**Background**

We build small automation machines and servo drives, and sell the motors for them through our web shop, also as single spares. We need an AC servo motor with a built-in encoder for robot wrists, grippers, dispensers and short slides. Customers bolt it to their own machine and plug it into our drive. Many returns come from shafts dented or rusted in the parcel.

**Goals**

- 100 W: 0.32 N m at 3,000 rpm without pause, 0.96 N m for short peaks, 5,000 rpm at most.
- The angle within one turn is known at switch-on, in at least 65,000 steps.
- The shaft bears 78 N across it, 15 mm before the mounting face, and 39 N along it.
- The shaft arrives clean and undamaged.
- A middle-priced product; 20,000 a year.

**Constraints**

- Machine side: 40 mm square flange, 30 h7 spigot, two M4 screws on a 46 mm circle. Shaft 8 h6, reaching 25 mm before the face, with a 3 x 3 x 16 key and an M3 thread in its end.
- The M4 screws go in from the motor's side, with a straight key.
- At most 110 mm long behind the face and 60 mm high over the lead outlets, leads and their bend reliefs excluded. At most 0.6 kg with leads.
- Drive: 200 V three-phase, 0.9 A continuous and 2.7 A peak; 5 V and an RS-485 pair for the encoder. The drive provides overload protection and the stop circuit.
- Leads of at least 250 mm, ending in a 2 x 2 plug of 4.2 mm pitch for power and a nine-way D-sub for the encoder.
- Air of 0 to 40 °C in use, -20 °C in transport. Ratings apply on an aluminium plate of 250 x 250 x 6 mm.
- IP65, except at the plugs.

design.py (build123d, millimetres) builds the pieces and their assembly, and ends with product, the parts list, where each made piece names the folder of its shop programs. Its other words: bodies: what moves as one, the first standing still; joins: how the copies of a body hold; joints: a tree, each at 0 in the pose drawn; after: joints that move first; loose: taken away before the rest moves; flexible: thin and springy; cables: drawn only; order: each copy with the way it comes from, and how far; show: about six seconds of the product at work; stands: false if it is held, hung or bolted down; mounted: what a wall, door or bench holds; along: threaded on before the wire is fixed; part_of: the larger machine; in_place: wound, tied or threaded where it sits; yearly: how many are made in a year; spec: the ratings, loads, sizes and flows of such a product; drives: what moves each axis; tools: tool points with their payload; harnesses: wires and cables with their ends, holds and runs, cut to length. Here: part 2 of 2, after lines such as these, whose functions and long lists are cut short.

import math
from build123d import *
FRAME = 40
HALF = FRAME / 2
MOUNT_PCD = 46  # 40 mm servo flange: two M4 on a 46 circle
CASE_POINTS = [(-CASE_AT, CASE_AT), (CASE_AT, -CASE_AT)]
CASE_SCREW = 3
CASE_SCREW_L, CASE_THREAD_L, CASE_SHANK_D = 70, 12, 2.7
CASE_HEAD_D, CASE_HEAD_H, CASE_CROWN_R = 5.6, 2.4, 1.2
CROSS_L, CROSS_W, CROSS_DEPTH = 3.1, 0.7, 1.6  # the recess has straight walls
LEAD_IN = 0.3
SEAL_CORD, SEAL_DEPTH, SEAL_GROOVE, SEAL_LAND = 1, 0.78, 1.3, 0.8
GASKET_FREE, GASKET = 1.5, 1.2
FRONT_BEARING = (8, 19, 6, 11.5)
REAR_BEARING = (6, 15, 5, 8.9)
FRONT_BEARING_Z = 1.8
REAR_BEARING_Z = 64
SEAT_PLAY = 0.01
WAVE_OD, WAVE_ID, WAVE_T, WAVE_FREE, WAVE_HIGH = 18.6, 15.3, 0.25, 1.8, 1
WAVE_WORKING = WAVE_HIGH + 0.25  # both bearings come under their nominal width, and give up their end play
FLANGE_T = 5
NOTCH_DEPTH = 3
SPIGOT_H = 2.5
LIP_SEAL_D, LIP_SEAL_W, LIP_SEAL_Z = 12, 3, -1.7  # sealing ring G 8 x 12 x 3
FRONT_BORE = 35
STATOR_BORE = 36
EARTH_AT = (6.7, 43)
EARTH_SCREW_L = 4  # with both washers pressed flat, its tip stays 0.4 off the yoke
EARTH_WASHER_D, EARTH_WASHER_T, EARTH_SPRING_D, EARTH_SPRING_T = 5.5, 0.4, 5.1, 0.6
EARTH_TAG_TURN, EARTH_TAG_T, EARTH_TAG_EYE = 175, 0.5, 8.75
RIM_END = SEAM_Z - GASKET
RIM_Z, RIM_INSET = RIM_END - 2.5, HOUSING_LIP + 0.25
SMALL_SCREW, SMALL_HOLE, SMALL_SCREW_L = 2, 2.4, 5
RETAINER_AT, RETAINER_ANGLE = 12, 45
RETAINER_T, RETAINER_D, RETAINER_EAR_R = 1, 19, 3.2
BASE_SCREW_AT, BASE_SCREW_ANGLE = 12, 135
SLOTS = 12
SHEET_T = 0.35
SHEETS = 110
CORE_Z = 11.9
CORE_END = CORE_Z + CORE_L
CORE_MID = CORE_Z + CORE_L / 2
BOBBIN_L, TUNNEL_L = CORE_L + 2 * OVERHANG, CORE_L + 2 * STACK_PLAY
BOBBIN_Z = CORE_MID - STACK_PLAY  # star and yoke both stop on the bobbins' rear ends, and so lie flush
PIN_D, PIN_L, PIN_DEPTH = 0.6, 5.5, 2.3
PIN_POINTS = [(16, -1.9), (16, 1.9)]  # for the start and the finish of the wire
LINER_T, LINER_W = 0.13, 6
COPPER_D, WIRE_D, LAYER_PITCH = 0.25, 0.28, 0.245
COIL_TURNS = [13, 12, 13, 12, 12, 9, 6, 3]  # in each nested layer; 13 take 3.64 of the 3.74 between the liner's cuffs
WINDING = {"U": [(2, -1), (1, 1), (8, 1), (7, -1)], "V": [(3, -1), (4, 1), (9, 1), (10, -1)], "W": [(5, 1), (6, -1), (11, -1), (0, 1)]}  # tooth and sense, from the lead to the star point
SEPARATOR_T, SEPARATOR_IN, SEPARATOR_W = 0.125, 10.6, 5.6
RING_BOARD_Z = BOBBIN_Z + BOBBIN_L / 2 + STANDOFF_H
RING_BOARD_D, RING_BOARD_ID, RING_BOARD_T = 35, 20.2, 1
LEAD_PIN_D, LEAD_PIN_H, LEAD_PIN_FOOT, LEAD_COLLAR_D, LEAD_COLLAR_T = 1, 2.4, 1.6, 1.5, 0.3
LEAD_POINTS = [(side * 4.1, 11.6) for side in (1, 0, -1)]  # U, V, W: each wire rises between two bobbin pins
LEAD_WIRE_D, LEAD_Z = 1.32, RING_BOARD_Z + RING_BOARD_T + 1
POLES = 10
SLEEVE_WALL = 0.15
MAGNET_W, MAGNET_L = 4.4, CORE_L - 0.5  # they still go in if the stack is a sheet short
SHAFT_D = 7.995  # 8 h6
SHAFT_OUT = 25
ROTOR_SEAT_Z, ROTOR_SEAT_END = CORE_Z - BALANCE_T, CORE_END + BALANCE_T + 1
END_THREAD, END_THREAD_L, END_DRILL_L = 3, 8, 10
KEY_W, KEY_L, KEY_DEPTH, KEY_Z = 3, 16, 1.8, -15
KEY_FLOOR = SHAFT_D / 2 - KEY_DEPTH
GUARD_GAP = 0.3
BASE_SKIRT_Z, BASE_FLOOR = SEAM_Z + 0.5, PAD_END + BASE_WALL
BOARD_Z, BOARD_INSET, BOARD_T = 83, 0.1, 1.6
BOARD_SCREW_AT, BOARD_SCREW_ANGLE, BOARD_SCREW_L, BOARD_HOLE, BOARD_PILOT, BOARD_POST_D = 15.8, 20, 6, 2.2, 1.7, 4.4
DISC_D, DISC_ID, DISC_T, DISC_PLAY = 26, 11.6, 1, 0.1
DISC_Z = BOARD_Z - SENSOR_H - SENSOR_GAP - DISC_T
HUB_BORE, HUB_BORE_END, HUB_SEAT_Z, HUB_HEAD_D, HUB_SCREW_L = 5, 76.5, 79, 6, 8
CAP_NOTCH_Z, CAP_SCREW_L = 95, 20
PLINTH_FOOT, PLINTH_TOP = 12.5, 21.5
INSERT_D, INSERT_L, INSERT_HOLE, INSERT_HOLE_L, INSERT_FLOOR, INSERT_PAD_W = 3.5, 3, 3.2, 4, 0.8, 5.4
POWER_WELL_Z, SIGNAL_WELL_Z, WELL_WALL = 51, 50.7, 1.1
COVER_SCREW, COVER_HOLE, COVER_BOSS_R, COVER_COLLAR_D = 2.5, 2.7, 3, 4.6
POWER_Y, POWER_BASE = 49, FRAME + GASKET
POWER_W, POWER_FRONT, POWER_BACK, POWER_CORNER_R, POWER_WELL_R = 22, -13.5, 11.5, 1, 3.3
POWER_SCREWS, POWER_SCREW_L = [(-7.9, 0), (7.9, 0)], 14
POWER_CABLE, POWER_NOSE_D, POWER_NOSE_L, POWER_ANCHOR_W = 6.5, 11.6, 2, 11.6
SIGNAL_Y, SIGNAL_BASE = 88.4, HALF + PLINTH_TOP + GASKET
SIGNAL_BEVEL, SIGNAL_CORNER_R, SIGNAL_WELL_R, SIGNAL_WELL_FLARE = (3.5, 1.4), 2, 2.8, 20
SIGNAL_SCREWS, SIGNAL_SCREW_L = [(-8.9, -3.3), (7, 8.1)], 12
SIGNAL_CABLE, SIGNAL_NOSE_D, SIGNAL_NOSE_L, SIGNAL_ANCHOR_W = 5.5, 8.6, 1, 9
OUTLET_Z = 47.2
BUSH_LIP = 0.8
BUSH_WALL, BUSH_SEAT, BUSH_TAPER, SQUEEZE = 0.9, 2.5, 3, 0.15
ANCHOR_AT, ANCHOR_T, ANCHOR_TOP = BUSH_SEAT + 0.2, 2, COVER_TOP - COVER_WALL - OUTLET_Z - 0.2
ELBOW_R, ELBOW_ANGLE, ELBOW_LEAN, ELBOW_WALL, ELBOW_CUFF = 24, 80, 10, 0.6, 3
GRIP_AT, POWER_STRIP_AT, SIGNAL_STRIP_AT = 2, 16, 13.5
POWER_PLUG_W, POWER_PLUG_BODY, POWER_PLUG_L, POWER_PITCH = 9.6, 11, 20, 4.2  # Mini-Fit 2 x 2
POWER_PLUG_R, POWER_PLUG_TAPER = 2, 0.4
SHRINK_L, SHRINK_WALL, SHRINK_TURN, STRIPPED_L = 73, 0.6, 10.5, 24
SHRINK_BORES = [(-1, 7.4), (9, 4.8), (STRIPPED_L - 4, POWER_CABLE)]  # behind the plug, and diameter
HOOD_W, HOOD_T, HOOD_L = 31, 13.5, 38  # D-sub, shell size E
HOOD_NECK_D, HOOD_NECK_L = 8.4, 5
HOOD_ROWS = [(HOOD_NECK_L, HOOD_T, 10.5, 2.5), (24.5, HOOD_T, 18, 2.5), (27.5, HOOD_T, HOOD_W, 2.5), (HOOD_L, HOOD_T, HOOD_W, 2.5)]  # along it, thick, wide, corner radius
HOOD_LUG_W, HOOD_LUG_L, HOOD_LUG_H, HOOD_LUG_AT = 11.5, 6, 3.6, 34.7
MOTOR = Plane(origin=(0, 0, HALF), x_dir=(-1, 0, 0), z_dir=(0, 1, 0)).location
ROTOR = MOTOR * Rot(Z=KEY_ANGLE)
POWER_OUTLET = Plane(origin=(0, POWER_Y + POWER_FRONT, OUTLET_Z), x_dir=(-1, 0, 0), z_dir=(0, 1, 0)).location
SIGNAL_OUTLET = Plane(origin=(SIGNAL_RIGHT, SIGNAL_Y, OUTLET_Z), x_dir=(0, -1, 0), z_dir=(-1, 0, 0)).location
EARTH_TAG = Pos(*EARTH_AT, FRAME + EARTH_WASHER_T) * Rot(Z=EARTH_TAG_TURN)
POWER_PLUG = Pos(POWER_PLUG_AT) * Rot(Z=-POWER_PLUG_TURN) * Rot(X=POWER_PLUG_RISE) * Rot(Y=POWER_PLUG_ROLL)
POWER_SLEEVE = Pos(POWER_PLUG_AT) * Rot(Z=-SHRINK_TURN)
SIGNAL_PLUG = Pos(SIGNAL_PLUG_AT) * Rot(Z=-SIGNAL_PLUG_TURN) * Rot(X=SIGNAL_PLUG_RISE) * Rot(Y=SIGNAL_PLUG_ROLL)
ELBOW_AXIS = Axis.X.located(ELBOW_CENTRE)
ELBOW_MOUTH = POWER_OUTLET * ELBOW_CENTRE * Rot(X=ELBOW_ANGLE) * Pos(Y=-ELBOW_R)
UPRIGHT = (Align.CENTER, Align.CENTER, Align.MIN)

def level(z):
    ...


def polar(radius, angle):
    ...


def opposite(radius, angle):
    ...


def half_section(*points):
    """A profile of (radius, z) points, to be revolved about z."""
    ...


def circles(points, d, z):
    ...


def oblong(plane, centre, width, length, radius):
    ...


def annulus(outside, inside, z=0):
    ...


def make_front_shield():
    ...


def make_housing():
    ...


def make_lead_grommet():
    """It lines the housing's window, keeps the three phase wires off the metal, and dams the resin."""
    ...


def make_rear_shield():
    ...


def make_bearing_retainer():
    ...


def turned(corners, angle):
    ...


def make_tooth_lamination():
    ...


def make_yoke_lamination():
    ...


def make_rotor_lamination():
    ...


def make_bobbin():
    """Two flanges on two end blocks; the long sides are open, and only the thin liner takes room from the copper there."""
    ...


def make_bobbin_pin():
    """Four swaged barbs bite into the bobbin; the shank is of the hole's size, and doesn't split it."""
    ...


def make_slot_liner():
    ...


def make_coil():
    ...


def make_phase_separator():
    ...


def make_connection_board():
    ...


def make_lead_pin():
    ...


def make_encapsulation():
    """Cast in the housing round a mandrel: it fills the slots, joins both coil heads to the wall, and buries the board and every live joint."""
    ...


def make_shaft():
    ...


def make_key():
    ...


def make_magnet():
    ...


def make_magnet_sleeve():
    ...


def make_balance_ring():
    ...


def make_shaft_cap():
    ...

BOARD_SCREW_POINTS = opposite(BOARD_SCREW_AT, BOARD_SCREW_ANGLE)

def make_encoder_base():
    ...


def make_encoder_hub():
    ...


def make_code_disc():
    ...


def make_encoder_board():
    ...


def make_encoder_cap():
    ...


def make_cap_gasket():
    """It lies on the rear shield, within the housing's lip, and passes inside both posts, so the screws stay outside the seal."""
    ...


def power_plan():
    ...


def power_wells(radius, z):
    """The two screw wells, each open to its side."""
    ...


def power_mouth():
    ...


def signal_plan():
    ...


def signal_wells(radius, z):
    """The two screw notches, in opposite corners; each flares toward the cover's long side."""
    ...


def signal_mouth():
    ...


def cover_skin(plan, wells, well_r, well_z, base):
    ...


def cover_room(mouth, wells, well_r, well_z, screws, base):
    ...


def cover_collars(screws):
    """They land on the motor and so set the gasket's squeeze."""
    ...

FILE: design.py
def arch(radius, base, plane):
    """Round over the cable, with flat sides that flare down to the cover's rim."""
    (x, y), drop = polar(radius, BUSH_TAPER), OUTLET_Z - base
    foot = x + (y + drop) * math.tan(math.radians(BUSH_TAPER))
    with BuildSketch(plane) as outline:
        with BuildLine():
            ThreePointArc((x, y), (0, radius), (-x, y))
            Polyline((-x, y), (-foot, -drop), (foot, -drop), (x, y))
        make_face()
    return outline.sketch


def bush_slot(cable, outlet, y, base):
    """It is open at the rim, so the cover goes down over the finished lead."""
    with BuildPart() as slot:
        extrude(arch(cable / 2 + BUSH_WALL - SQUEEZE, base, Plane(Pos(0, -y, -base) * outlet)), BUSH_SEAT + 0.5)
    return slot.part


def power_slot():
    return bush_slot(POWER_CABLE, POWER_OUTLET, POWER_Y, POWER_BASE)


def signal_slot():
    return bush_slot(SIGNAL_CABLE, SIGNAL_OUTLET, SIGNAL_Y, SIGNAL_BASE)


def make_power_cover():
    with BuildPart() as cover:
        add(cover_skin(power_plan(), power_wells, POWER_WELL_R, POWER_WELL_Z, POWER_BASE))
        add(cover_collars(POWER_SCREWS))
        add(power_slot(), mode=Mode.SUBTRACT)
        add(cover_room(power_mouth(), power_wells, POWER_WELL_R, POWER_WELL_Z, POWER_SCREWS, POWER_BASE), mode=Mode.SUBTRACT)
    return cover.part


def make_encoder_cover():
    with BuildPart() as cover:
        add(cover_skin(signal_plan(), signal_wells, SIGNAL_WELL_R, SIGNAL_WELL_Z, SIGNAL_BASE))
        add(cover_collars(SIGNAL_SCREWS))
        add(signal_slot(), mode=Mode.SUBTRACT)
        add(cover_room(signal_mouth(), signal_wells, SIGNAL_WELL_R, SIGNAL_WELL_Z, SIGNAL_SCREWS, SIGNAL_BASE), mode=Mode.SUBTRACT)
    return cover.part


def cover_gasket(plan, mouth, screws):
    with BuildPart() as gasket:
        extrude(plan, GASKET_FREE)
        extrude(mouth, GASKET_FREE, mode=Mode.SUBTRACT)
        extrude(circles(screws, COVER_COLLAR_D, 0), GASKET_FREE, mode=Mode.SUBTRACT)
    return gasket.part


def make_power_gasket():
    return cover_gasket(power_plan(), power_mouth(), POWER_SCREWS)


def make_encoder_gasket():
    return cover_gasket(signal_plan(), signal_mouth(), SIGNAL_SCREWS)


def cable_bush(cable, nose_d, nose_l, anchor_w, base):
    """A bush with the jacket inside it, onto which it is moulded. Its neck wedges in the cover's slot and can't turn; the nose takes a push, the anchor plate a pull."""
    neck, drop = cable / 2 + BUSH_WALL, OUTLET_Z - base
    with BuildPart() as bush:
        extrude(arch(nose_d / 2, base, Plane.XY), -nose_l)
        extrude(arch(neck, base, Plane.XY), ANCHOR_AT)
        with BuildSketch(level(ANCHOR_AT)) as plate:
            with Locations((0, (ANCHOR_TOP - drop) / 2)):
                Rectangle(anchor_w, ANCHOR_TOP + drop)
            fillet(plate.vertices().group_by(Axis.Y)[-1], 1)
        extrude(amount=ANCHOR_T)
    return bush.part


def elbow(d, straight):
    """A round of diameter d along the power lead's bend, and so far straight on at both ends."""
    with BuildPart() as bend:
        revolve(circles([(0, 0)], d, 0), ELBOW_AXIS, ELBOW_ANGLE)
        extrude(bend.faces().filter_by(GeomType.PLANE), straight)
    return bend.part


def power_bush_skin():
    with BuildPart() as skin:
        add(cable_bush(POWER_CABLE, POWER_NOSE_D, POWER_NOSE_L, POWER_ANCHOR_W, POWER_BASE))
        add(elbow(POWER_CABLE + 2 * ELBOW_WALL, ELBOW_CUFF))
    return skin.part


def make_power_bush():
    with BuildPart() as bush:
        add(power_bush_skin())
        add(elbow(POWER_CABLE, HALF), mode=Mode.SUBTRACT)
    return bush.part


def encoder_bush_skin():
    neck = SIGNAL_CABLE / 2 + BUSH_WALL
    with BuildPart() as skin:
        add(cable_bush(SIGNAL_CABLE, SIGNAL_NOSE_D, SIGNAL_NOSE_L, SIGNAL_ANCHOR_W, SIGNAL_BASE))
        with Locations((0, 0, -SIGNAL_NOSE_L - BUSH_LIP)):
            Cone(neck - LEAD_IN, neck, BUSH_LIP, align=UPRIGHT)
    return skin.part


def make_encoder_bush():
    with BuildPart() as bush:
        add(encoder_bush_skin())
        Hole(SIGNAL_CABLE / 2)
    return bush.part


def across(y):
    """A plane square to a plug's axis, y from where the lead enters it."""
    return Plane.XZ.offset(-y)


def make_power_plug():
    silo, back = POWER_PITCH - 0.6, POWER_PLUG_W - 2 * POWER_PLUG_TAPER
    with BuildPart() as plug:
        loft([oblong(across(y), (0, 0), w, w, POWER_PLUG_R) for y, w in ((0, back), (POWER_PLUG_BODY / 2, POWER_PLUG_W), (POWER_PLUG_BODY, POWER_PLUG_W))], ruled=True)
        fillet(plug.edges().group_by(Axis.Y)[0] + plug.edges().group_by(Axis.Y)[-1], 0.6)
        with BuildSketch(across(POWER_PLUG_BODY)):
            with GridLocations(POWER_PITCH, POWER_PITCH, 2, 2):
                RectangleRounded(silo, silo, 1)
                Rectangle(silo / 2, silo / 2, mode=Mode.SUBTRACT)
        extrude(amount=POWER_PLUG_BODY - POWER_PLUG_L)
        with BuildSketch(Plane.YZ):  # the latch
            with Locations((POWER_PLUG_BODY, POWER_PLUG_W / 2)):
                Polygon((-2.4, 0), (-1, 0), (-1, 0.6), (4, 0.3), (4, -0.5), (4.8, -0.5), (6.5, 0.4), (6.5, 1), (-1, 1.5), (-7.5, 1.5), (-7.5, 0.7), (-2.4, 0.6), align=None)
        extrude(amount=1.7, both=True)
    return plug.part


def make_power_sleeve():
    """As shrunk: it grips the jacket, necks down onto the four cores, and spreads with them onto the plug's back."""
    with BuildPart() as sleeve:
        with BuildSketch():
            with BuildLine():
                for wall in (0, SHRINK_WALL):
                    waist = [(d / 2 + wall, -back) for back, d in SHRINK_BORES]
                    Spline(*waist, tangents=[(-0.3, -1), (0, -1)])
                    Line(waist[-1], (POWER_CABLE / 2 + wall, -SHRINK_L))
                for back, d in (SHRINK_BORES[0], (SHRINK_L, POWER_CABLE)):
                    Line((d / 2, -back), (d / 2 + SHRINK_WALL, -back))
            make_face()
        revolve(axis=Axis.Y)
        split(bisect_by=Plane(POWER_SLEEVE.inverse() * POWER_PLUG * Plane.XZ.location))
    return sleeve.part


def make_encoder_plug_hood():
    with BuildPart() as hood:
        loft([oblong(across(y), (0, 0), thick, wide, radius) for y, thick, wide, radius in HOOD_ROWS], ruled=True)
        fillet(hood.edges().group_by(Axis.Y)[0], 0.8)
        extrude(oblong(Plane.YZ, (HOOD_LUG_AT, 0), HOOD_LUG_L, HOOD_LUG_W, 1.5), HOOD_T / 2 + HOOD_LUG_H, both=True)  # a finger lug on each side
        fillet(hood.edges().group_by(Axis.X)[0] + hood.edges().group_by(Axis.X)[-1], 0.8)
        with Locations(Plane.ZX):
            Cone(HOOD_NECK_D / 2 - 0.6, HOOD_NECK_D / 2, HOOD_NECK_L, align=UPRIGHT)
    return hood.part


def make_encoder_plug_shell():
    with BuildPart() as shell:
        extrude(oblong(Plane.ZX, (0, 0), 30.8, 12.5, 2), 0.8)
        with BuildSketch(Plane.ZX) as outline:
            Trapezoid(18.5, 9.2, 80)
            fillet(outline.vertices(), 2.6)
            offset(amount=-0.5, mode=Mode.SUBTRACT)
            with Locations((0, -1.42)), GridLocations(2.77, 1, 5, 1):
                Circle(0.5)
            with Locations((0, 1.42)), GridLocations(2.77, 1, 4, 1):
                Circle(0.5)
        extrude(amount=6.6)
        with BuildSketch(Plane.ZX):  # the ends of the two locking screws
            with GridLocations(25, 1, 2, 1):
                Circle(1.3)
        extrude(amount=3.5)
    return shell.part


def case_screw_profile(thread_d=CASE_SCREW):
    """From the tip to the top of the pan head; the shank stays at the size of the wire."""
    head, shank, thread = CASE_HEAD_D / 2, CASE_SHANK_D / 2, thread_d / 2
    run_out = CASE_THREAD_L - CASE_SCREW_L
    return [(0, -CASE_SCREW_L), (shank - 0.2, -CASE_SCREW_L), (thread, LEAD_IN - CASE_SCREW_L), (thread, run_out), (shank, run_out + 0.1), (shank, -0.2), (shank + 0.2, 0),
            (head, 0), (head, CASE_HEAD_H), (0, CASE_HEAD_H)]


def cross_corners():
    arm = [(CROSS_W, -CROSS_W / 2), (CROSS_L / 2, -CROSS_W / 2), (CROSS_L / 2, CROSS_W / 2), (CROSS_W, CROSS_W / 2)]
    return [corner for k in range(4) for corner in turned(arm, 90 * k)]


def make_case_screw():
    with BuildPart() as screw:
        revolve(half_section(*case_screw_profile()), Axis.Z)
        fillet(screw.edges().filter_by(GeomType.CIRCLE).sort_by(Axis.Z)[-1], CASE_CROWN_R)
        with BuildSketch(level(CASE_HEAD_H)):
            Polygon(*cross_corners(), align=None)
        extrude(amount=-CROSS_DEPTH, mode=Mode.SUBTRACT)
    return screw.part


def make_pan_screw(d, length):
    """ISO 7045, with its cross recess."""
    head, high = {2: (4, 1.6), 2.5: (5, 2.1), 3: (5.6, 2.4)}[d]
    with BuildPart() as screw:
        Cylinder(head / 2, high, align=UPRIGHT)
        fillet(screw.edges().sort_by(Axis.Z)[-1], 0.55 * high)
        with BuildSketch(Plane.XZ, Plane.YZ):
            Polygon((-0.1 * d, 0.3 * high), (0.1 * d, 0.3 * high), (0.55 * d, high), (-0.55 * d, high), align=None)
        extrude(amount=0.11 * d, both=True, mode=Mode.SUBTRACT)
        extrude(circles([(0, 0)], d, 0), -length)
        chamfer(screw.edges().sort_by(Axis.Z)[0], 0.12 * d)
    return screw.part


def make_board_screw():
    with BuildPart() as screw:
        revolve(half_section((0, -BOARD_SCREW_L), (0.2, -BOARD_SCREW_L), (1, 1.6 - BOARD_SCREW_L), (1, 0), (1.9, 0), (1.9, 0.95), (1.3, 1.65), (0, 1.65)), Axis.Z)
        with Locations((0, 0, 1.65)), PolarLocations(0, 2, angular_range=180):
            Box(2, 0.45, 1.8, mode=Mode.SUBTRACT)
    return screw.part


def make_threaded_insert():
    with BuildPart() as insert:
        extrude(annulus(INSERT_D, COVER_SCREW), -INSERT_L)
    return insert.part


def ball_track(bore, outside):
    """The radius of the balls' circle, and that of a ball."""
    return (bore + outside) / 4, 0.14 * (outside - bore)


def make_inner_ring(bore, outside, width, shoulder):
    track, ball = ball_track(bore, outside)
    with BuildPart() as ring:
        extrude(annulus(shoulder, bore), width)
        chamfer(ring.edges().filter_by(GeomType.CIRCLE).group_by(SortBy.RADIUS)[0], LEAD_IN)
        with Locations((0, 0, width / 2)):
            Torus(track, ball + SEAT_PLAY, mode=Mode.SUBTRACT)
    return ring.part


def make_outer_ring(bore, outside, width, shoulder):
    """With the balls and both seals, which stand back from its faces."""
    track, ball = ball_track(bore, outside)
    with BuildPart() as ring:
        extrude(annulus(outside, outside + bore - shoulder), width)
        chamfer(ring.edges().filter_by(GeomType.CIRCLE).group_by(SortBy.RADIUS)[-1], LEAD_IN)
        for z in (0.2, width - 0.7):
            extrude(annulus(outside - 1, shoulder + 0.1, z), 0.5)
        with Locations((0, 0, width / 2)):
            Torus(track, ball)  # the balls and their cage
    return ring.part


def make_wave_washer():
    wave = (WAVE_FREE - WAVE_T) / 2
    rims = [Edge.make_spline([(*polar(d / 2, a), wave + polar(wave, 3 * a)[0]) for a in range(0, 360, 10)], periodic=True) for d in (WAVE_ID, WAVE_OD)]
    with BuildPart() as washer:
        extrude(Face.make_surface_from_curves(*rims), amount=WAVE_T, dir=(0, 0, 1))
    return washer.part


def make_shaft_seal():
    """Rubber on a steel ring, with its back to the air; the lip is drawn as it sits on the shaft."""
    shaft, bore, w = SHAFT_D / 2, LIP_SEAL_D / 2, LIP_SEAL_W
    with BuildPart() as seal:
        revolve(half_section((shaft + 0.6, 0), (bore - LEAD_IN, 0), (bore, LEAD_IN), (bore, w), (bore - 0.7, w), (bore - 0.7, 0.8), (shaft + 0.9, 0.8),
                             (shaft + 0.7, w - 0.4), (shaft + 0.4, w - 0.4), (shaft, w - 0.8), (shaft, w - 1), (shaft + 0.5, 0.8)), Axis.Z)
    return seal.part


def make_o_ring(bore):
    with BuildPart() as ring:
        Torus((bore - SEAL_CORD) / 2, SEAL_CORD / 2)
    return ring.part


def make_earth_washer():
    with BuildPart() as washer:  # as tightened; its teeth, which bite into housing and tag, are left out
        extrude(annulus(EARTH_WASHER_D, COVER_HOLE), EARTH_WASHER_T)
    return washer.part


def make_earth_spring_washer():
    with BuildPart() as washer:  # as tightened
        extrude(annulus(EARTH_SPRING_D, COVER_HOLE), EARTH_SPRING_T)
        Box(EARTH_SPRING_D, 0.2, EARTH_SPRING_T, align=(Align.MIN, Align.CENTER, Align.MIN), mode=Mode.SUBTRACT)
    return washer.part


def make_earth_tag():
    with BuildPart() as tag:
        with BuildSketch():
            Circle(2.4)
            SlotCenterPoint((EARTH_TAG_EYE / 2, 0), (EARTH_TAG_EYE, 0), 2.5)
            Circle(COVER_HOLE / 2, mode=Mode.SUBTRACT)
            with Locations((EARTH_TAG_EYE, 0)):
                Circle(0.6, mode=Mode.SUBTRACT)
        extrude(amount=EARTH_TAG_T)
    return tag.part


if __name__ == "__main__":
    tooth_sheet, yoke_sheet, rotor_sheet = make_tooth_lamination(), make_yoke_lamination(), make_rotor_lamination()
    bobbin, liner, coil, separator = make_bobbin(), make_slot_liner(), make_coil(), make_phase_separator()
    magnet, balance_ring = make_magnet(), make_balance_ring()
    case_screw, cap_screw, small_screw = make_case_screw(), make_pan_screw(CASE_SCREW, CAP_SCREW_L), make_pan_screw(SMALL_SCREW, SMALL_SCREW_L)
    power_screw, signal_screw = make_pan_screw(COVER_SCREW, POWER_SCREW_L), make_pan_screw(COVER_SCREW, SIGNAL_SCREW_L)
    board_screw, insert, bobbin_pin, lead_pin = make_board_screw(), make_threaded_insert(), make_bobbin_pin(), make_lead_pin()
    stack = [Pos(Z=CORE_Z + k * SHEET_T) for k in range(SHEETS)]
    teeth = [MOTOR * Pos(Z=BOBBIN_Z) * Rot(Z=k * 360 / SLOTS) for k in range(SLOTS)]
    slot = Rot(Z=180 / SLOTS) * Pos(SEPARATOR_IN + SEPARATOR_W / 2, SEPARATOR_T / 2) * Rot(X=90)
    flip = Rot(X=180)
    assembly = Compound(children=[
        MOTOR * make_housing(),  # Housing-1
        MOTOR * make_front_shield(),  # Front shield-1
        MOTOR * make_rear_shield(),  # Rear shield-1
        *[MOTOR * Pos(x, y, NOTCH_DEPTH) * flip * case_screw for x, y in CASE_POINTS],  # Case screw
        MOTOR * Pos(Z=FLANGE_T + SEAL_LAND + SEAL_GROOVE / 2) * make_o_ring(FRONT_BORE),  # Front O-ring-1
        MOTOR * Pos(Z=RIM_Z - SEAL_LAND - SEAL_GROOVE / 2) * make_o_ring(STATOR_BORE),  # Rear O-ring-1
        *[MOTOR * place * tooth_sheet for place in stack],  # Tooth lamination
        *[MOTOR * place * yoke_sheet for place in stack],  # Yoke lamination
        *[place * bobbin for place in teeth],  # Bobbin
        *[place * Pos(x, y, BOBBIN_L / 2 - PIN_DEPTH) * bobbin_pin for place in teeth for x, y in PIN_POINTS],  # Bobbin pin
        *[place * liner for place in teeth],  # Slot liner
        *[place * coil for place in teeth],  # Coil
        *[place * slot * separator for place in teeth],  # Phase separator
        MOTOR * Pos(Z=RING_BOARD_Z) * make_connection_board(),  # Connection board-1
        *[MOTOR * Pos(x, y, RING_BOARD_Z + RING_BOARD_T) * lead_pin for x, y in LEAD_POINTS],  # Lead pin
        MOTOR * make_encapsulation(),  # Encapsulation-1
        Pos(0, LEAD_Z, FRAME) * make_lead_grommet(),  # Lead grommet-1
        ROTOR * make_shaft(),  # Shaft-1
        ROTOR * Pos(KEY_FLOOR, 0, KEY_Z) * Rot(Y=90) * make_key(),  # Key-1
        *[ROTOR * place * rotor_sheet for place in stack],  # Rotor lamination
        *[ROTOR * Pos(Z=CORE_MID - MAGNET_L / 2) * Rot(Z=k * 360 / POLES) * magnet for k in range(POLES)],  # Magnet
        ROTOR * Pos(Z=CORE_Z) * flip * balance_ring,  # Balance ring-1
        ROTOR * Pos(Z=CORE_END) * balance_ring,  # Balance ring-2
        ROTOR * Pos(Z=ROTOR_SEAT_Z) * make_magnet_sleeve(),  # Magnet sleeve-1
        ROTOR * Pos(Z=FRONT_BEARING_Z) * make_inner_ring(*FRONT_BEARING),  # Front bearing inner ring-1
        MOTOR * Pos(Z=FRONT_BEARING_Z) * make_outer_ring(*FRONT_BEARING),  # Front bearing outer ring-1
        MOTOR * Pos(Z=FRONT_BEARING_Z - (WAVE_FREE + WAVE_HIGH) / 2) * make_wave_washer(),  # Wave washer-1
        MOTOR * Pos(Z=LIP_SEAL_Z) * make_shaft_seal(),  # Shaft seal-1
        ROTOR * Pos(Z=REAR_BEARING_Z) * make_inner_ring(*REAR_BEARING),  # Rear bearing inner ring-1
        MOTOR * Pos(Z=REAR_BEARING_Z) * make_outer_ring(*REAR_BEARING),  # Rear bearing outer ring-1
        MOTOR * Pos(Z=REAR_BEARING_Z - RETAINER_T) * Rot(Z=RETAINER_ANGLE) * make_bearing_retainer(),  # Bearing retainer-1
        *[MOTOR * Pos(x, y, REAR_BEARING_Z - RETAINER_T) * flip * small_screw for x, y in opposite(RETAINER_AT, RETAINER_ANGLE)],  # Retainer screw
        MOTOR * make_encoder_base(),  # Encoder base-1
        *[MOTOR * Pos(x, y, BASE_FLOOR) * small_screw for x, y in opposite(BASE_SCREW_AT, BASE_SCREW_ANGLE)],  # Base screw
        ROTOR * make_encoder_hub(),  # Encoder hub-1
        ROTOR * Pos(Z=DISC_Z) * make_code_disc(),  # Code disc-1
        ROTOR * Pos(Z=HUB_SEAT_Z) * make_pan_screw(END_THREAD, HUB_SCREW_L),  # Hub screw-1
        MOTOR * Pos(Z=BOARD_Z) * make_encoder_board(),  # Encoder board-1
        *[MOTOR * Pos(x, y, BOARD_Z + BOARD_T) * board_screw for x, y in BOARD_SCREW_POINTS],  # Board screw
        MOTOR * Pos(Z=RIM_END - (GASKET_FREE - GASKET) / 2) * make_cap_gasket(),  # Cap gasket-1
        MOTOR * make_encoder_cap(),  # Encoder cap-1
        *[MOTOR * Pos(x, y, CAP_NOTCH_Z) * cap_screw for x, y in CASE_POINTS],  # Cap screw
        *[Pos(x, SIGNAL_Y + y, HALF + PLINTH_TOP) * insert for x, y in SIGNAL_SCREWS],  # Threaded insert
        Pos(0, SIGNAL_Y, SIGNAL_BASE - (GASKET_FREE + GASKET) / 2) * make_encoder_gasket(),  # Encoder gasket-1
        Pos(0, SIGNAL_Y, SIGNAL_BASE) * make_encoder_cover(),  # Encoder cover-1
        *[Pos(x, SIGNAL_Y + y, SIGNAL_WELL_Z) * signal_screw for x, y in SIGNAL_SCREWS],  # Encoder cover screw
        SIGNAL_OUTLET * make_encoder_bush(),  # Encoder bush-1
        Pos(0, POWER_Y, POWER_BASE - (GASKET_FREE + GASKET) / 2) * make_power_gasket(),  # Power gasket-1
        Pos(0, POWER_Y, POWER_BASE) * make_power_cover(),  # Power cover-1
        *[Pos(x, POWER_Y + y, POWER_WELL_Z) * power_screw for x, y in POWER_SCREWS],  # Power cover screw
        POWER_OUTLET * make_power_bush(),  # Power bush-1
        EARTH_TAG * make_earth_tag(),  # Earth tag-1
        Pos(*EARTH_AT, FRAME) * make_earth_washer(),  # Earth washer-1
        EARTH_TAG * Pos(Z=EARTH_TAG_T) * make_earth_spring_washer(),  # Earth spring washer-1
        EARTH_TAG * Pos(Z=EARTH_TAG_T + EARTH_SPRING_T) * make_pan_screw(COVER_SCREW, EARTH_SCREW_L),  # Earth screw-1
        POWER_PLUG * make_power_plug(),  # Power plug-1
        POWER_SLEEVE * make_power_sleeve(),  # Power sleeve-1
        SIGNAL_PLUG * make_encoder_plug_hood(),  # Encoder plug-1
        SIGNAL_PLUG * Pos(Y=HOOD_L) * make_encoder_plug_shell(),  # Encoder plug shell-1
        ROTOR * Pos(Z=-SPIGOT_H - GUARD_GAP) * flip * make_shaft_cap(),  # Shaft cap-1
    ])


def copies(name, count):
    return [f"{name}-{k + 1}" for k in range(count)]


def made(name, material, finish, **more):
    return {name: {"folder": name.lower().replace(" ", "_"), "material": material, "finish": finish, **more}}


def put(what, way, travel):
    return {"put": [what] if isinstance(what, str) else what, "from": way, "travel": travel}


def point(place, x=0, y=0, z=0):
    return [round(v, 3) for v in (place * Pos(x, y, z)).position]


def heading(place, x=0, y=0, z=0):
    return [round(v, 6) for v in (place * Pos(x, y, z)).position - place.position]


FRONT, REAR, UP, DOWN, LEFT, RIGHT = [0, -1, 0], [0, 1, 0], [0, 0, 1], [0, 0, -1], [-1, 0, 0], [1, 0, 0]
STACKS = {name: copies(f"{name.title()} lamination", SHEETS) for name in ("tooth", "yoke", "rotor")}
BOBBINS, LINERS, COILS, SEPARATORS = (copies(name, SLOTS) for name in ("Bobbin", "Slot liner", "Coil", "Phase separator"))
MAGNETS, LEAD_PINS = copies("Magnet", POLES), copies("Lead pin", len(WINDING))
PIN_PAIRS = [[f"Bobbin pin-{2 * k + 1}", f"Bobbin pin-{2 * k + 2}"] for k in range(SLOTS)]
BEARING_698, BEARING_696 = ({"bought": f"ball bearing {size}-2RS C3", "material": "bearing steel 100Cr6", "finish": "bright steel"} for size in (698, 696))
D_SUB = "D-sub 9 plug with hood, 3 A"
PHASE_AMPS = 0.9
POWER_CORES = [("U", "red", PHASE_AMPS), ("V", "white", PHASE_AMPS), ("W", "black", PHASE_AMPS), ("PE", "green-yellow", 0)]
SIGNAL_CORES = [("+5V", "7", "brown", 0.1), ("GND", "8", "blue", 0.1), ("SD+", "1", "white", 0.03), ("SD-", "4", "orange", 0.03), ("SCREEN", "9", "grey", 0)]
SIGNAL_PINS_OFF = 1  # the five pins in use lie off the middle of the shell
POWER_FREE_L = 271
POWER_WAY = [[-7, 9.5, 76.5], [-12, 7, 83.5], [-17.5, 3.5, 89], [-23.5, -1, 93], [-29, -6.5, 90.5], [-31, -12, 84], [-31, -16.5, 76.5], [-29, -22, 70],
             [-25.5, -28.5, 65], [-21, -35.5, 63.5], [-15.5, -42, 63], [-8.5, -47.5, 62.5], [-1, -49, 59.5], [5.5, -46, 54], [10, -41.5, 48.5],
             [14.5, -36.5, 43], [19, -30.5, 38.5], [24, -24.5, 34.5], [30.5, -18.5, 33], [37, -13, 33], [44.5, -8.5, 33], [51.5, -4, 30], [57, -0.5, 24.5],
             [62, 2.5, 18.5], [67, 6, 11.5], [71, 9, 4.5], [77.5, 14, 3.5], [82, 21.5, 3.5], [84, 30, 3.5], [84, 39, 3.5], [83.5, 47.5, 3.5], [83.5, 56, 4]]

SIGNAL_WAY = [[20.5, 87, 48.5], [28, 85, 53.5], [32.5, 82, 62], [33, 76.5, 71], [31.5, 68, 77.5], [28, 58.5, 82], [23.5, 48, 85.5], [19, 37, 88.5],
              [16.5, 24.5, 91], [15.5, 11.5, 90.5], [16.5, -1.5, 86], [19.5, -12.5, 78], [25, -20, 66.5], [32.5, -23.5, 54], [41.5, -22.5, 41.5],
              [51.5, -17.5, 30], [61.5, -8.5, 20], [70.5, 3.5, 12.5], [78.5, 18, 7], [84.5, 34.5, 4], [90, 52, 3], [96.5, 70, 3]]

product = {
    "name": "AC servo motor with encoder, 40 mm frame, 100 W",
    "yearly": 20000,
    "pieces": {
        **made("Housing", "aluminium 6063-T6", "black paint"),
        **made("Front shield", "aluminium A380", "aluminium"),
        **made("Rear shield", "aluminium A380", "aluminium"),
        **made("Case screw", "bolt steel 23MnB4", "blackened steel"),
        **made("Bearing retainer", "stainless spring steel 301", "stainless steel"),
        **made("Tooth lamination", "electrical steel M270-35A", "steel"),
        **made("Yoke lamination", "electrical steel M270-35A", "steel"),
        **made("Rotor lamination", "electrical steel M270-35A", "steel"),
        **made("Bobbin", "PBT-GF30 V0", "ivory plastic"),
        **made("Phase separator", "PET", "white plastic"),
        **made("Connection board", "FR4", "green"),
        **made("Shaft", "steel C45", "bright steel"),
        **made("Balance ring", "brass C360", "brass"),
        **made("Shaft cap", "LDPE", "#089bd4 plastic", flexible=True),
        **made("Encoder base", "PBT-GF30 V0", "black plastic"),
        **made("Encoder hub", "aluminium 6061-T6", "aluminium"),
        **made("Encoder board", "FR4", "green"),
        **made("Encoder cap", "PBT-GF30 V0", "black plastic"),
        **made("Cap gasket", "rubber NBR", "black rubber"),
        **made("Power cover", "PBT-GF30 V0", "black plastic"),
        **made("Encoder cover", "PBT-GF30 V0", "black plastic"),
        **made("Power gasket", "rubber NBR", "black rubber"),
        **made("Encoder gasket", "rubber NBR", "black rubber"),
        **made("Lead grommet", "rubber NBR", "black rubber"),
        **made("Power bush", "TPU", "black plastic"),
        **made("Encoder bush", "TPU", "black plastic"),
        "Slot liner": {"bought": f"feathered polyimide tape {LINER_W} x 0.065, class H, two turns", "material": "polyimide film", "finish": "#c8791e plastic", "grams": 0.08},
        "Coil": {"bought": f"enamelled copper winding wire {COPPER_D} mm, class F, {sum(COIL_TURNS)} turns", "material": "copper", "finish": "copper", "grams": 3.2},
        "Magnet sleeve": {"bought": f"epoxy-impregnated glass-fibre rotor banding tape {SLEEVE_WALL} thick, class F", "material": "glass-fibre epoxy", "finish": "ivory plastic", "grams": 0.7},
        "Encapsulation": {"bought": "filled epoxy potting resin, class F", "material": "epoxy resin", "finish": "clear", "grams": 15},
        "Bobbin pin": {"bought": f"barbed bobbin terminal pin {PIN_D} x {PIN_L}", "material": "phosphor bronze", "finish": "tinned", "grams": 0.013},
        "Lead pin": {"bought": f"solder terminal pin {LEAD_PIN_D} x {LEAD_PIN_FOOT + LEAD_PIN_H:g} with collar, 5 A", "material": "brass, tinned", "finish": "tinned", "grams": 0.03},
        "Magnet": {"bought": f"sintered NdFeB N48SH rotor magnet {MAGNET_L:g} x {MAGNET_W} x 2.1", "material": "neodymium", "finish": "nickel", "grams": 2.5},
        "Key": {"bought": "parallel key DIN6885 A 3 x 3 x 16, steel C45", "material": "steel C45", "finish": "bright steel", "grams": 1.08},
        # Both bearings are sealed and greased for life; their C3 clearance leaves play on the k5 journals.
        "Front bearing inner ring": {**BEARING_698, "grams": 2.1},
        "Front bearing outer ring": {**BEARING_698, "grams": 5.1},
        "Rear bearing inner ring": {**BEARING_696, "grams": 1.1},
        "Rear bearing outer ring": {**BEARING_696, "grams": 2.8},
        "Wave washer": {"bought": f"wave spring washer for a 19 mm bearing, {WAVE_OD} x {WAVE_ID} x {WAVE_T}, {WAVE_FREE} free, 25 N at {WAVE_WORKING}",
                        "material": "spring steel", "finish": "bright steel", "grams": 0.17, "flexible": True},
        "Shaft seal": {"bought": f"rotary shaft seal G 8 x {LIP_SEAL_D} x {LIP_SEAL_W}, FKM, greased", "material": "rubber FKM", "finish": "black rubber", "grams": 0.4},
        "Front O-ring": {"bought": "ORING 33x1"},
        "Rear O-ring": {"bought": "ORING 34x1"},
        "Code disc": {"bought": f"reflective chrome-on-glass encoder disc {DISC_D} x {DISC_ID} x {DISC_T}, with 256 lines and an absolute code track",
                      "material": "glass", "finish": "clear", "grams": 1.06},
        "Cap screw": {"bought": f"ISO7045 M3x{CAP_SCREW_L}", "finish": "blackened steel"},
        "Hub screw": {"bought": f"ISO7045 M3x{HUB_SCREW_L}"},
        "Retainer screw": {"bought": f"ISO7045 M2x{SMALL_SCREW_L}"},
        "Base screw": {"bought": f"ISO7045 M2x{SMALL_SCREW_L}"},
        "Board screw": {"bought": f"TAPPING 2x{BOARD_SCREW_L}"},
        "Power cover screw": {"bought": f"ISO7045 M2.5x{POWER_SCREW_L}", "finish": "blackened steel"},
        "Encoder cover screw": {"bought": f"ISO7045 M2.5x{SIGNAL_SCREW_L}", "finish": "blackened steel"},
        "Earth screw": {"bought": f"ISO7045 M2.5x{EARTH_SCREW_L}"},
        "Threaded insert": {"bought": f"INSERT M2.5x{INSERT_L}"},
        "Earth washer": {"bought": "serrated lock washer M2.5, DIN 6798 A", "material": "spring steel", "finish": "zinc steel", "grams": 0.05},
        "Earth spring washer": {"bought": "spring lock washer M2.5, DIN 127 B, captive on its screw", "material": "spring steel", "finish": "zinc steel", "grams": 0.07},
        "Earth tag": {"bought": f"earthing solder tag M2.5, {EARTH_TAG_T} thick", "material": "brass, tinned", "finish": "tinned", "grams": 0.13},
        "Power plug": {"bought": "Mini-Fit 2x2 plug with crimp pins, 600 V 9 A", "material": "PA6 V0", "finish": "black plastic", "grams": 2.5},
        "Power sleeve": {"bought": f"adhesive-lined heat-shrink sleeve 12/4, {SHRINK_L} long", "material": "polyolefin", "finish": "black plastic", "grams": 1},
        "Encoder plug": {"bought": D_SUB, "material": "ABS", "finish": "black plastic", "grams": 9},
        "Encoder plug shell": {"bought": D_SUB, "material": "steel DC01", "finish": "blackened steel", "grams": 5},
    },
    "bodies": {
        "stator": ["Housing-1"],
        "rotor": ["Shaft-1", "Key-1", *STACKS["rotor"], *MAGNETS, *copies("Balance ring", 2), "Magnet sleeve-1", "Front bearing inner ring-1",
                  "Rear bearing inner ring-1", "Encoder hub-1", "Code disc-1", "Hub screw-1"],
        "shipping cap": ["Shaft cap-1"],
    },
    "joins": [
        *[[a, b, "glue"] for sheets in STACKS.values() for a, b in zip(sheets, sheets[1:])],  # bonding varnish
        *[[tooth, yoke, "press"] for tooth, yoke in zip(STACKS["tooth"], STACKS["yoke"])],  # shrunk on
        *[[sheet, "Housing-1", "press"] for sheet in STACKS["yoke"]],  # shrunk in over retaining compound
        *[[sheet, "Shaft-1", "press"] for sheet in STACKS["rotor"]],
        *[[piece, "Encapsulation-1", "glue"] for piece in (*BOBBINS, *COILS, *SEPARATORS, "Connection board-1", "Housing-1")],
        ["Encapsulation-1", STACKS["yoke"][0], "glue"],
        *[[name, former, "linked"] for wound in (LINERS, COILS) for name, former in zip(wound, BOBBINS)],
        *[[pin, bobbin, "press"] for pins, bobbin in zip(PIN_PAIRS, BOBBINS) for pin in pins],
        *[[pin, other, "solder"] for pins, coil in zip(PIN_PAIRS, COILS) for pin in pins for other in (coil, "Connection board-1")],
        *[[pin, "Connection board-1", "solder"] for pin in LEAD_PINS],
        ["Lead grommet-1", "Housing-1", "press"],
        ["Shaft seal-1", "Front shield-1", "press"],
        ["Power sleeve-1", "Power plug-1", "glue"],  # its lining, which also bonds it to the jacket
        # Each magnet is also bonded to its flat along all sheets of the stack, and that bond carries the torque
        *[[name, "Magnet sleeve-1", "glue"] for name in (*MAGNETS, *copies("Balance ring", 2))],
        *[[name, "Shaft-1", "press"] for name in (*copies("Balance ring", 2), "Key-1", "Front bearing inner ring-1", "Rear bearing inner ring-1")],
        ["Code disc-1", "Encoder hub-1", "glue"],
        ["Hub screw-1", "Shaft-1", "glue"],  # thread locker, which a driver undoes
        *[[name, "Rear shield-1", "glue"] for screw in ("Case", "Retainer", "Base") for name in copies(f"{screw} screw", 2)],  # thread locker too
        *[[name, "Housing-1", "glue"] for name in copies("Power cover screw", 2)],  # thread locker, which also seals these two through holes
        *[[name, "Encoder cap-1", "press"] for name in copies("Threaded insert", 2)],  # knurled, and melted into their holes
        *[[f"{lead} bush-1", f"{lead} cover-1", "press"] for lead in ("Power", "Encoder")],
    ],
    "joints": [
        {"name": "shaft", "type": "hinge", "on": "stator", "moves": "rotor", "at": [0, 0, HALF], "axis": FRONT},
        {"name": "cap", "type": "slide", "on": "rotor", "moves": "shipping cap", "at": [0, -SHAFT_OUT, HALF], "axis": FRONT, "range": [0, 40], "loose": True},
    ],
    # With warm magnets the winding gives 0.36 N m at 0.9 A and 0.99 N m at 2.7 A.
    # The rated torque takes 0.8 A; on the usual 250 x 250 x 6 aluminium plate at 40 C its 30 W of loss leave the winding near 100 C, within class B.
    "drives": [{"joint": "shaft", "by": ["Coil-1", "Magnet-1"], "rated": 0.32, "peak": 0.96, "speed": 30000, "brake": False}],
    "tools": [{"on": "Shaft-1", "at": [0, KEY_Z, HALF], "payload_kg": 7.9}],
    # Both supplies come from the servo drive, which also holds the stop circuit and the overload trip.
    # Windings: three phases, 200 V, 0.9 A rated and 2.7 A peak, by the power lead to three pins of the connection board; its earth core ends on the housing.
    # Encoder: 5 V, 0.1 A, by the encoder lead, with one RS-485 pair and the screen; the board makes 3.3 V, and its EEPROM keeps the calibration and the commutation zero.
    "harnesses": [
        {"name": "Power lead", "after": "Power bush-1",
         "ends": {**{phase: {"on": pin, "by": "solder", "at": point(MOTOR, x, y + LEAD_PIN_D / 2, LEAD_Z), "out": UP} for phase, pin, (x, y) in zip(WINDING, LEAD_PINS, LEAD_POINTS)},
                  "PE": {"on": "Earth tag-1", "by": "solder", "at": point(EARTH_TAG, x=EARTH_TAG_EYE, z=EARTH_TAG_T + 0.7), "out": REAR},
                  "inner strip": {"by": "strip", "at": point(POWER_OUTLET, z=POWER_STRIP_AT), "along": REAR},
                  "outer strip": {"by": "strip", "at": point(POWER_SLEEVE, y=-STRIPPED_L), "along": heading(POWER_SLEEVE, y=1)},
                  "plug": {"drawn": "Power plug-1", "by": "Mini-Fit 2x2", "at": point(POWER_PLUG), "out": heading(POWER_PLUG, y=-1), "row": heading(POWER_PLUG, x=1),
                           "fitted_in_place": True}},
         "holds": {"bush": {"by": "Power bush-1", "at": point(POWER_OUTLET, z=GRIP_AT), "along": FRONT},
                   **{f"grommet {phase}": {"by": "Lead grommet-1", "at": point(MOTOR, x, HALF, LEAD_Z), "along": UP} for phase, (x, _) in zip(WINDING, LEAD_POINTS)},
                   "elbow": {"by": "Power bush-1", "at": point(ELBOW_MOUTH, z=-GRIP_AT), "along": heading(ELBOW_MOUTH, z=-1)},
                   "sleeve": {"by": "Power sleeve-1", "at": point(POWER_SLEEVE, y=GRIP_AT - SHRINK_L), "along": heading(POWER_SLEEVE, y=1)}},
         "runs": [*[[phase, 7, f"grommet {phase}", length, "inner strip"] for phase, length in zip(WINDING, (12, 11, 12))], ["PE", 22, [-2, 55, 43], "inner strip"],
                  ["inner strip", POWER_STRIP_AT - GRIP_AT, "bush", round(2 * GRIP_AT + ELBOW_R * math.radians(ELBOW_ANGLE), 1), "elbow"],
                  ["elbow", POWER_FREE_L, *POWER_WAY, "sleeve", SHRINK_L - STRIPPED_L - GRIP_AT, "outer strip", STRIPPED_L, "plug"]],
         "wires": [wire for k, (net, colour, amps) in enumerate(POWER_CORES, 1)
                   for wire in ([net, f"{net}.1", f"inner strip.{k}", f"0.5 mm2 {colour} PTFE", amps], [net, f"outer strip.{k}", f"plug.{k}", f"0.5 mm2 {colour} PTFE", amps])],
         "cables": [{"kind": "4x0.5 cable", "d": POWER_CABLE, "from": "inner strip", "to": "outer strip",
                     "cores": [[net, str(k), str(k), colour, amps] for k, (net, colour, amps) in enumerate(POWER_CORES, 1)]}]},
        {"name": "Encoder lead", "after": "Encoder bush-1",
         "ends": {"board": {"board": "Encoder board-1", "ref": "J1", "fitted_in_place": True},
                  "strip": {"by": "strip", "at": point(SIGNAL_OUTLET, z=SIGNAL_STRIP_AT), "along": LEFT},
                  "plug": {"drawn": "Encoder plug-1", "by": "D-sub 9", "at": point(SIGNAL_PLUG, z=SIGNAL_PINS_OFF), "out": heading(SIGNAL_PLUG, y=-1),
                           "row": heading(SIGNAL_PLUG, z=1)}},
         "holds": {"bush": {"by": "Encoder bush-1", "at": point(SIGNAL_OUTLET, z=GRIP_AT), "along": RIGHT}},
         "runs": [["board", 30, [0, 88, 42.5], [0.5, 93, 44], [-3, 95.5, 46], [-6, 92, 47], "strip", SIGNAL_STRIP_AT - GRIP_AT, "bush"],
                  {"via": ["bush", 325, *SIGNAL_WAY, "plug"], "dressed": True}],
         "wires": [[net, f"board.{k}", f"strip.{k}", f"0.14 mm2 {colour} PTFE", amps] for k, (net, _, colour, amps) in enumerate(SIGNAL_CORES, 1)],
         "cables": [{"kind": "2x2x0.14 screened cable", "d": SIGNAL_CABLE, "from": "strip", "to": "plug",
                     "cores": [[net, str(k), pin, colour, amps] for k, (net, pin, colour, amps) in enumerate(SIGNAL_CORES, 1)]}]},
    ],
    "order": [
        *[{"group": f"{name} stack", "steps": [put(sheet, REAR, 2) for sheet in sheets]} for name, sheets in STACKS.items()],
        # Both ends of the wire are wrapped on the pins by the winder, and dip-soldered.
        *[{"group": f"wound bobbin {k + 1}",
           "steps": [{"put": [BOBBINS[k]]}, put(PIN_PAIRS[k], REAR, 5), {"put": [LINERS[k]], "in_place": "wound"}, {"put": [COILS[k]], "in_place": "wound"}]}
          for k in range(SLOTS)],
        {"group": "board with pins", "steps": [{"put": ["Connection board-1"]}, put(LEAD_PINS, REAR, 5)]},
        {"group": "wound stator", "steps": [
            {"put": ["@tooth stack"]},
            *[put(f"@wound bobbin {k + 1}", heading(MOTOR, *polar(1, k * 360 / SLOTS)), 10) for k in range(SLOTS)],
            put(SEPARATORS, REAR, 50),
            put("@yoke stack", FRONT, 50),  # at 150 C it has 0.04 of play, and slides over the noses to the terminal blocks
            put("@board with pins", REAR, 10)]},
        {"group": "magnet rotor", "steps": [
            {"put": ["Shaft-1"]},
            put("Balance ring-1", REAR, 75),
            put("@rotor stack", REAR, 75),
            put("Balance ring-2", REAR, 35),
            *[put(name, heading(ROTOR, *polar(1, k * 360 / POLES)), 10) for k, name in enumerate(MAGNETS)],
            {"put": ["Magnet sleeve-1"], "in_place": "wound"},  # under tension, and cured; then the rotor is magnetised and balanced
            put(["Front bearing inner ring-1", "Front bearing outer ring-1"], FRONT, 40)]},
        {"group": "rotor in shield", "steps": [
            {"put": ["Rear shield-1"]},
            put(["Rear bearing inner ring-1", "Rear bearing outer ring-1"], FRONT, 15),
            put("Bearing retainer-1", FRONT, 10),
            put(copies("Retainer screw", 2), FRONT, 15),
            put("Rear O-ring-1", FRONT, 10),
            put("@magnet rotor", FRONT, 25)]},
        # On a spindle under a camera the disc is nudged until its tracks run true to the hub's bore within 0.003; then UV light sets the glue.
        {"group": "disc on hub", "steps": [{"put": ["Encoder hub-1"]}, put("Code disc-1", REAR, 10)]},
        {"group": "cap with inserts", "steps": [{"put": ["Encoder cap-1"]}, put(copies("Threaded insert", 2), UP, 10)]},
        {"put": ["Housing-1"]},
        put("@wound stator", REAR, 65),  # the housing is at 120 C, with 0.06 of play
        put("Earth washer-1", UP, 10),
        put("Earth tag-1", UP, 10),
        {"group": "earth screw with washer", "steps": [{"put": ["Earth screw-1"]}, put("Earth spring washer-1", DOWN, 10)]},
        put("@earth screw with washer", UP, 10),
        put("Lead grommet-1", UP, 10),
        put("Power gasket-1", UP, 10),
        # Each bush comes on its lead. The phase wires go down through the grommet, and are soldered to the lead pins from the housing's open rear end.
        put("Power bush-1", UP, 20),
        put("Power cover-1", UP, 20),
        put(copies("Power cover screw", 2), UP, 20),
        {"put": ["Encapsulation-1"], "in_place": "poured"},  # under vacuum, rear end up, on a mandrel that sits in the front pilot bore; cured at 80 C
        put("@rotor in shield", REAR, 100),
        {"group": "front end", "steps": [{"put": ["Front shield-1"]}, put("Shaft seal-1", REAR, 15), put("Wave washer-1", REAR, 15), put("Front O-ring-1", REAR, 10)]},
        put("@front end", FRONT, 40),  # a fitting sleeve covers the keyway while the lip passes
        put(copies("Case screw", 2), FRONT, 80),
        put("Encoder base-1", REAR, 20),
        put(copies("Base screw", 2), REAR, 20),
        put("@disc on hub", REAR, 20),
        put("Hub screw-1", REAR, 20),
        put("Encoder board-1", REAR, 10),
        put(copies("Board screw", 2), REAR, 15),
        put("Cap gasket-1", REAR, 25),
        put("@cap with inserts", REAR, 30),
        put(copies("Cap screw", 2), REAR, 30),
        put("Encoder gasket-1", UP, 10),
        put("Encoder bush-1", UP, 20),
        put("Encoder cover-1", UP, 20),
        put(copies("Encoder cover screw", 2), UP, 20),
        # On the test stand the shaft is spun, and the sensor trims its signals and the disc's remaining eccentricity.
        # Direct current from U to V and W then locks the rotor, and that angle is stored as zero; both are done again if the hub is ever refitted.
        put("Key-1", heading(ROTOR, x=1), 10),
        put("Shaft cap-1", FRONT, 30),
        # The sleeve waits on the jacket while the pins are crimped, and is then pushed up to the plug and shrunk.
        {"group": "plug with sleeve", "steps": [{"put": ["Power plug-1"]}, put("Power sleeve-1", heading(POWER_PLUG, y=-1), STRIPPED_L)]},
        put("@plug with sleeve", UP, 20),
        put(["Encoder plug-1", "Encoder plug shell-1"], UP, 20),
    ],
    "show": [
        {"move": {"cap": 40}, "seconds": 1},
        {"move": {"shaft": 90}, "seconds": 0.6},
        {"move": {"shaft": -90}, "seconds": 0.8},
        {"move": {"shaft": 1080}, "seconds": 2.6, "steady": True},
        {"move": {"cap": 0}, "seconds": 1},
    ],
    # In use it hangs by its flange: the spigot in the machine's 30 H7 bore, and two M4 screws on the 46 circle.
    "stands": False,
    "mounted": ["Front shield-1"],
    "part_of": "robot axis with its servo drive",
    "spec": {"grams": 500, "volts": 200, "watts": 100, "mates": [["Front shield-1", f"PCD {MOUNT_PCD}"]],
             "loads": [{"on": "Shaft-1", "newtons": 78, "way": DOWN, "at": [0, KEY_Z, HALF]}, {"on": "Shaft-1", "newtons": 39, "way": REAR, "at": [0, -SHAFT_OUT, HALF]},
                       {"joint": "shaft", "newton_metres": 0.96}]},
}
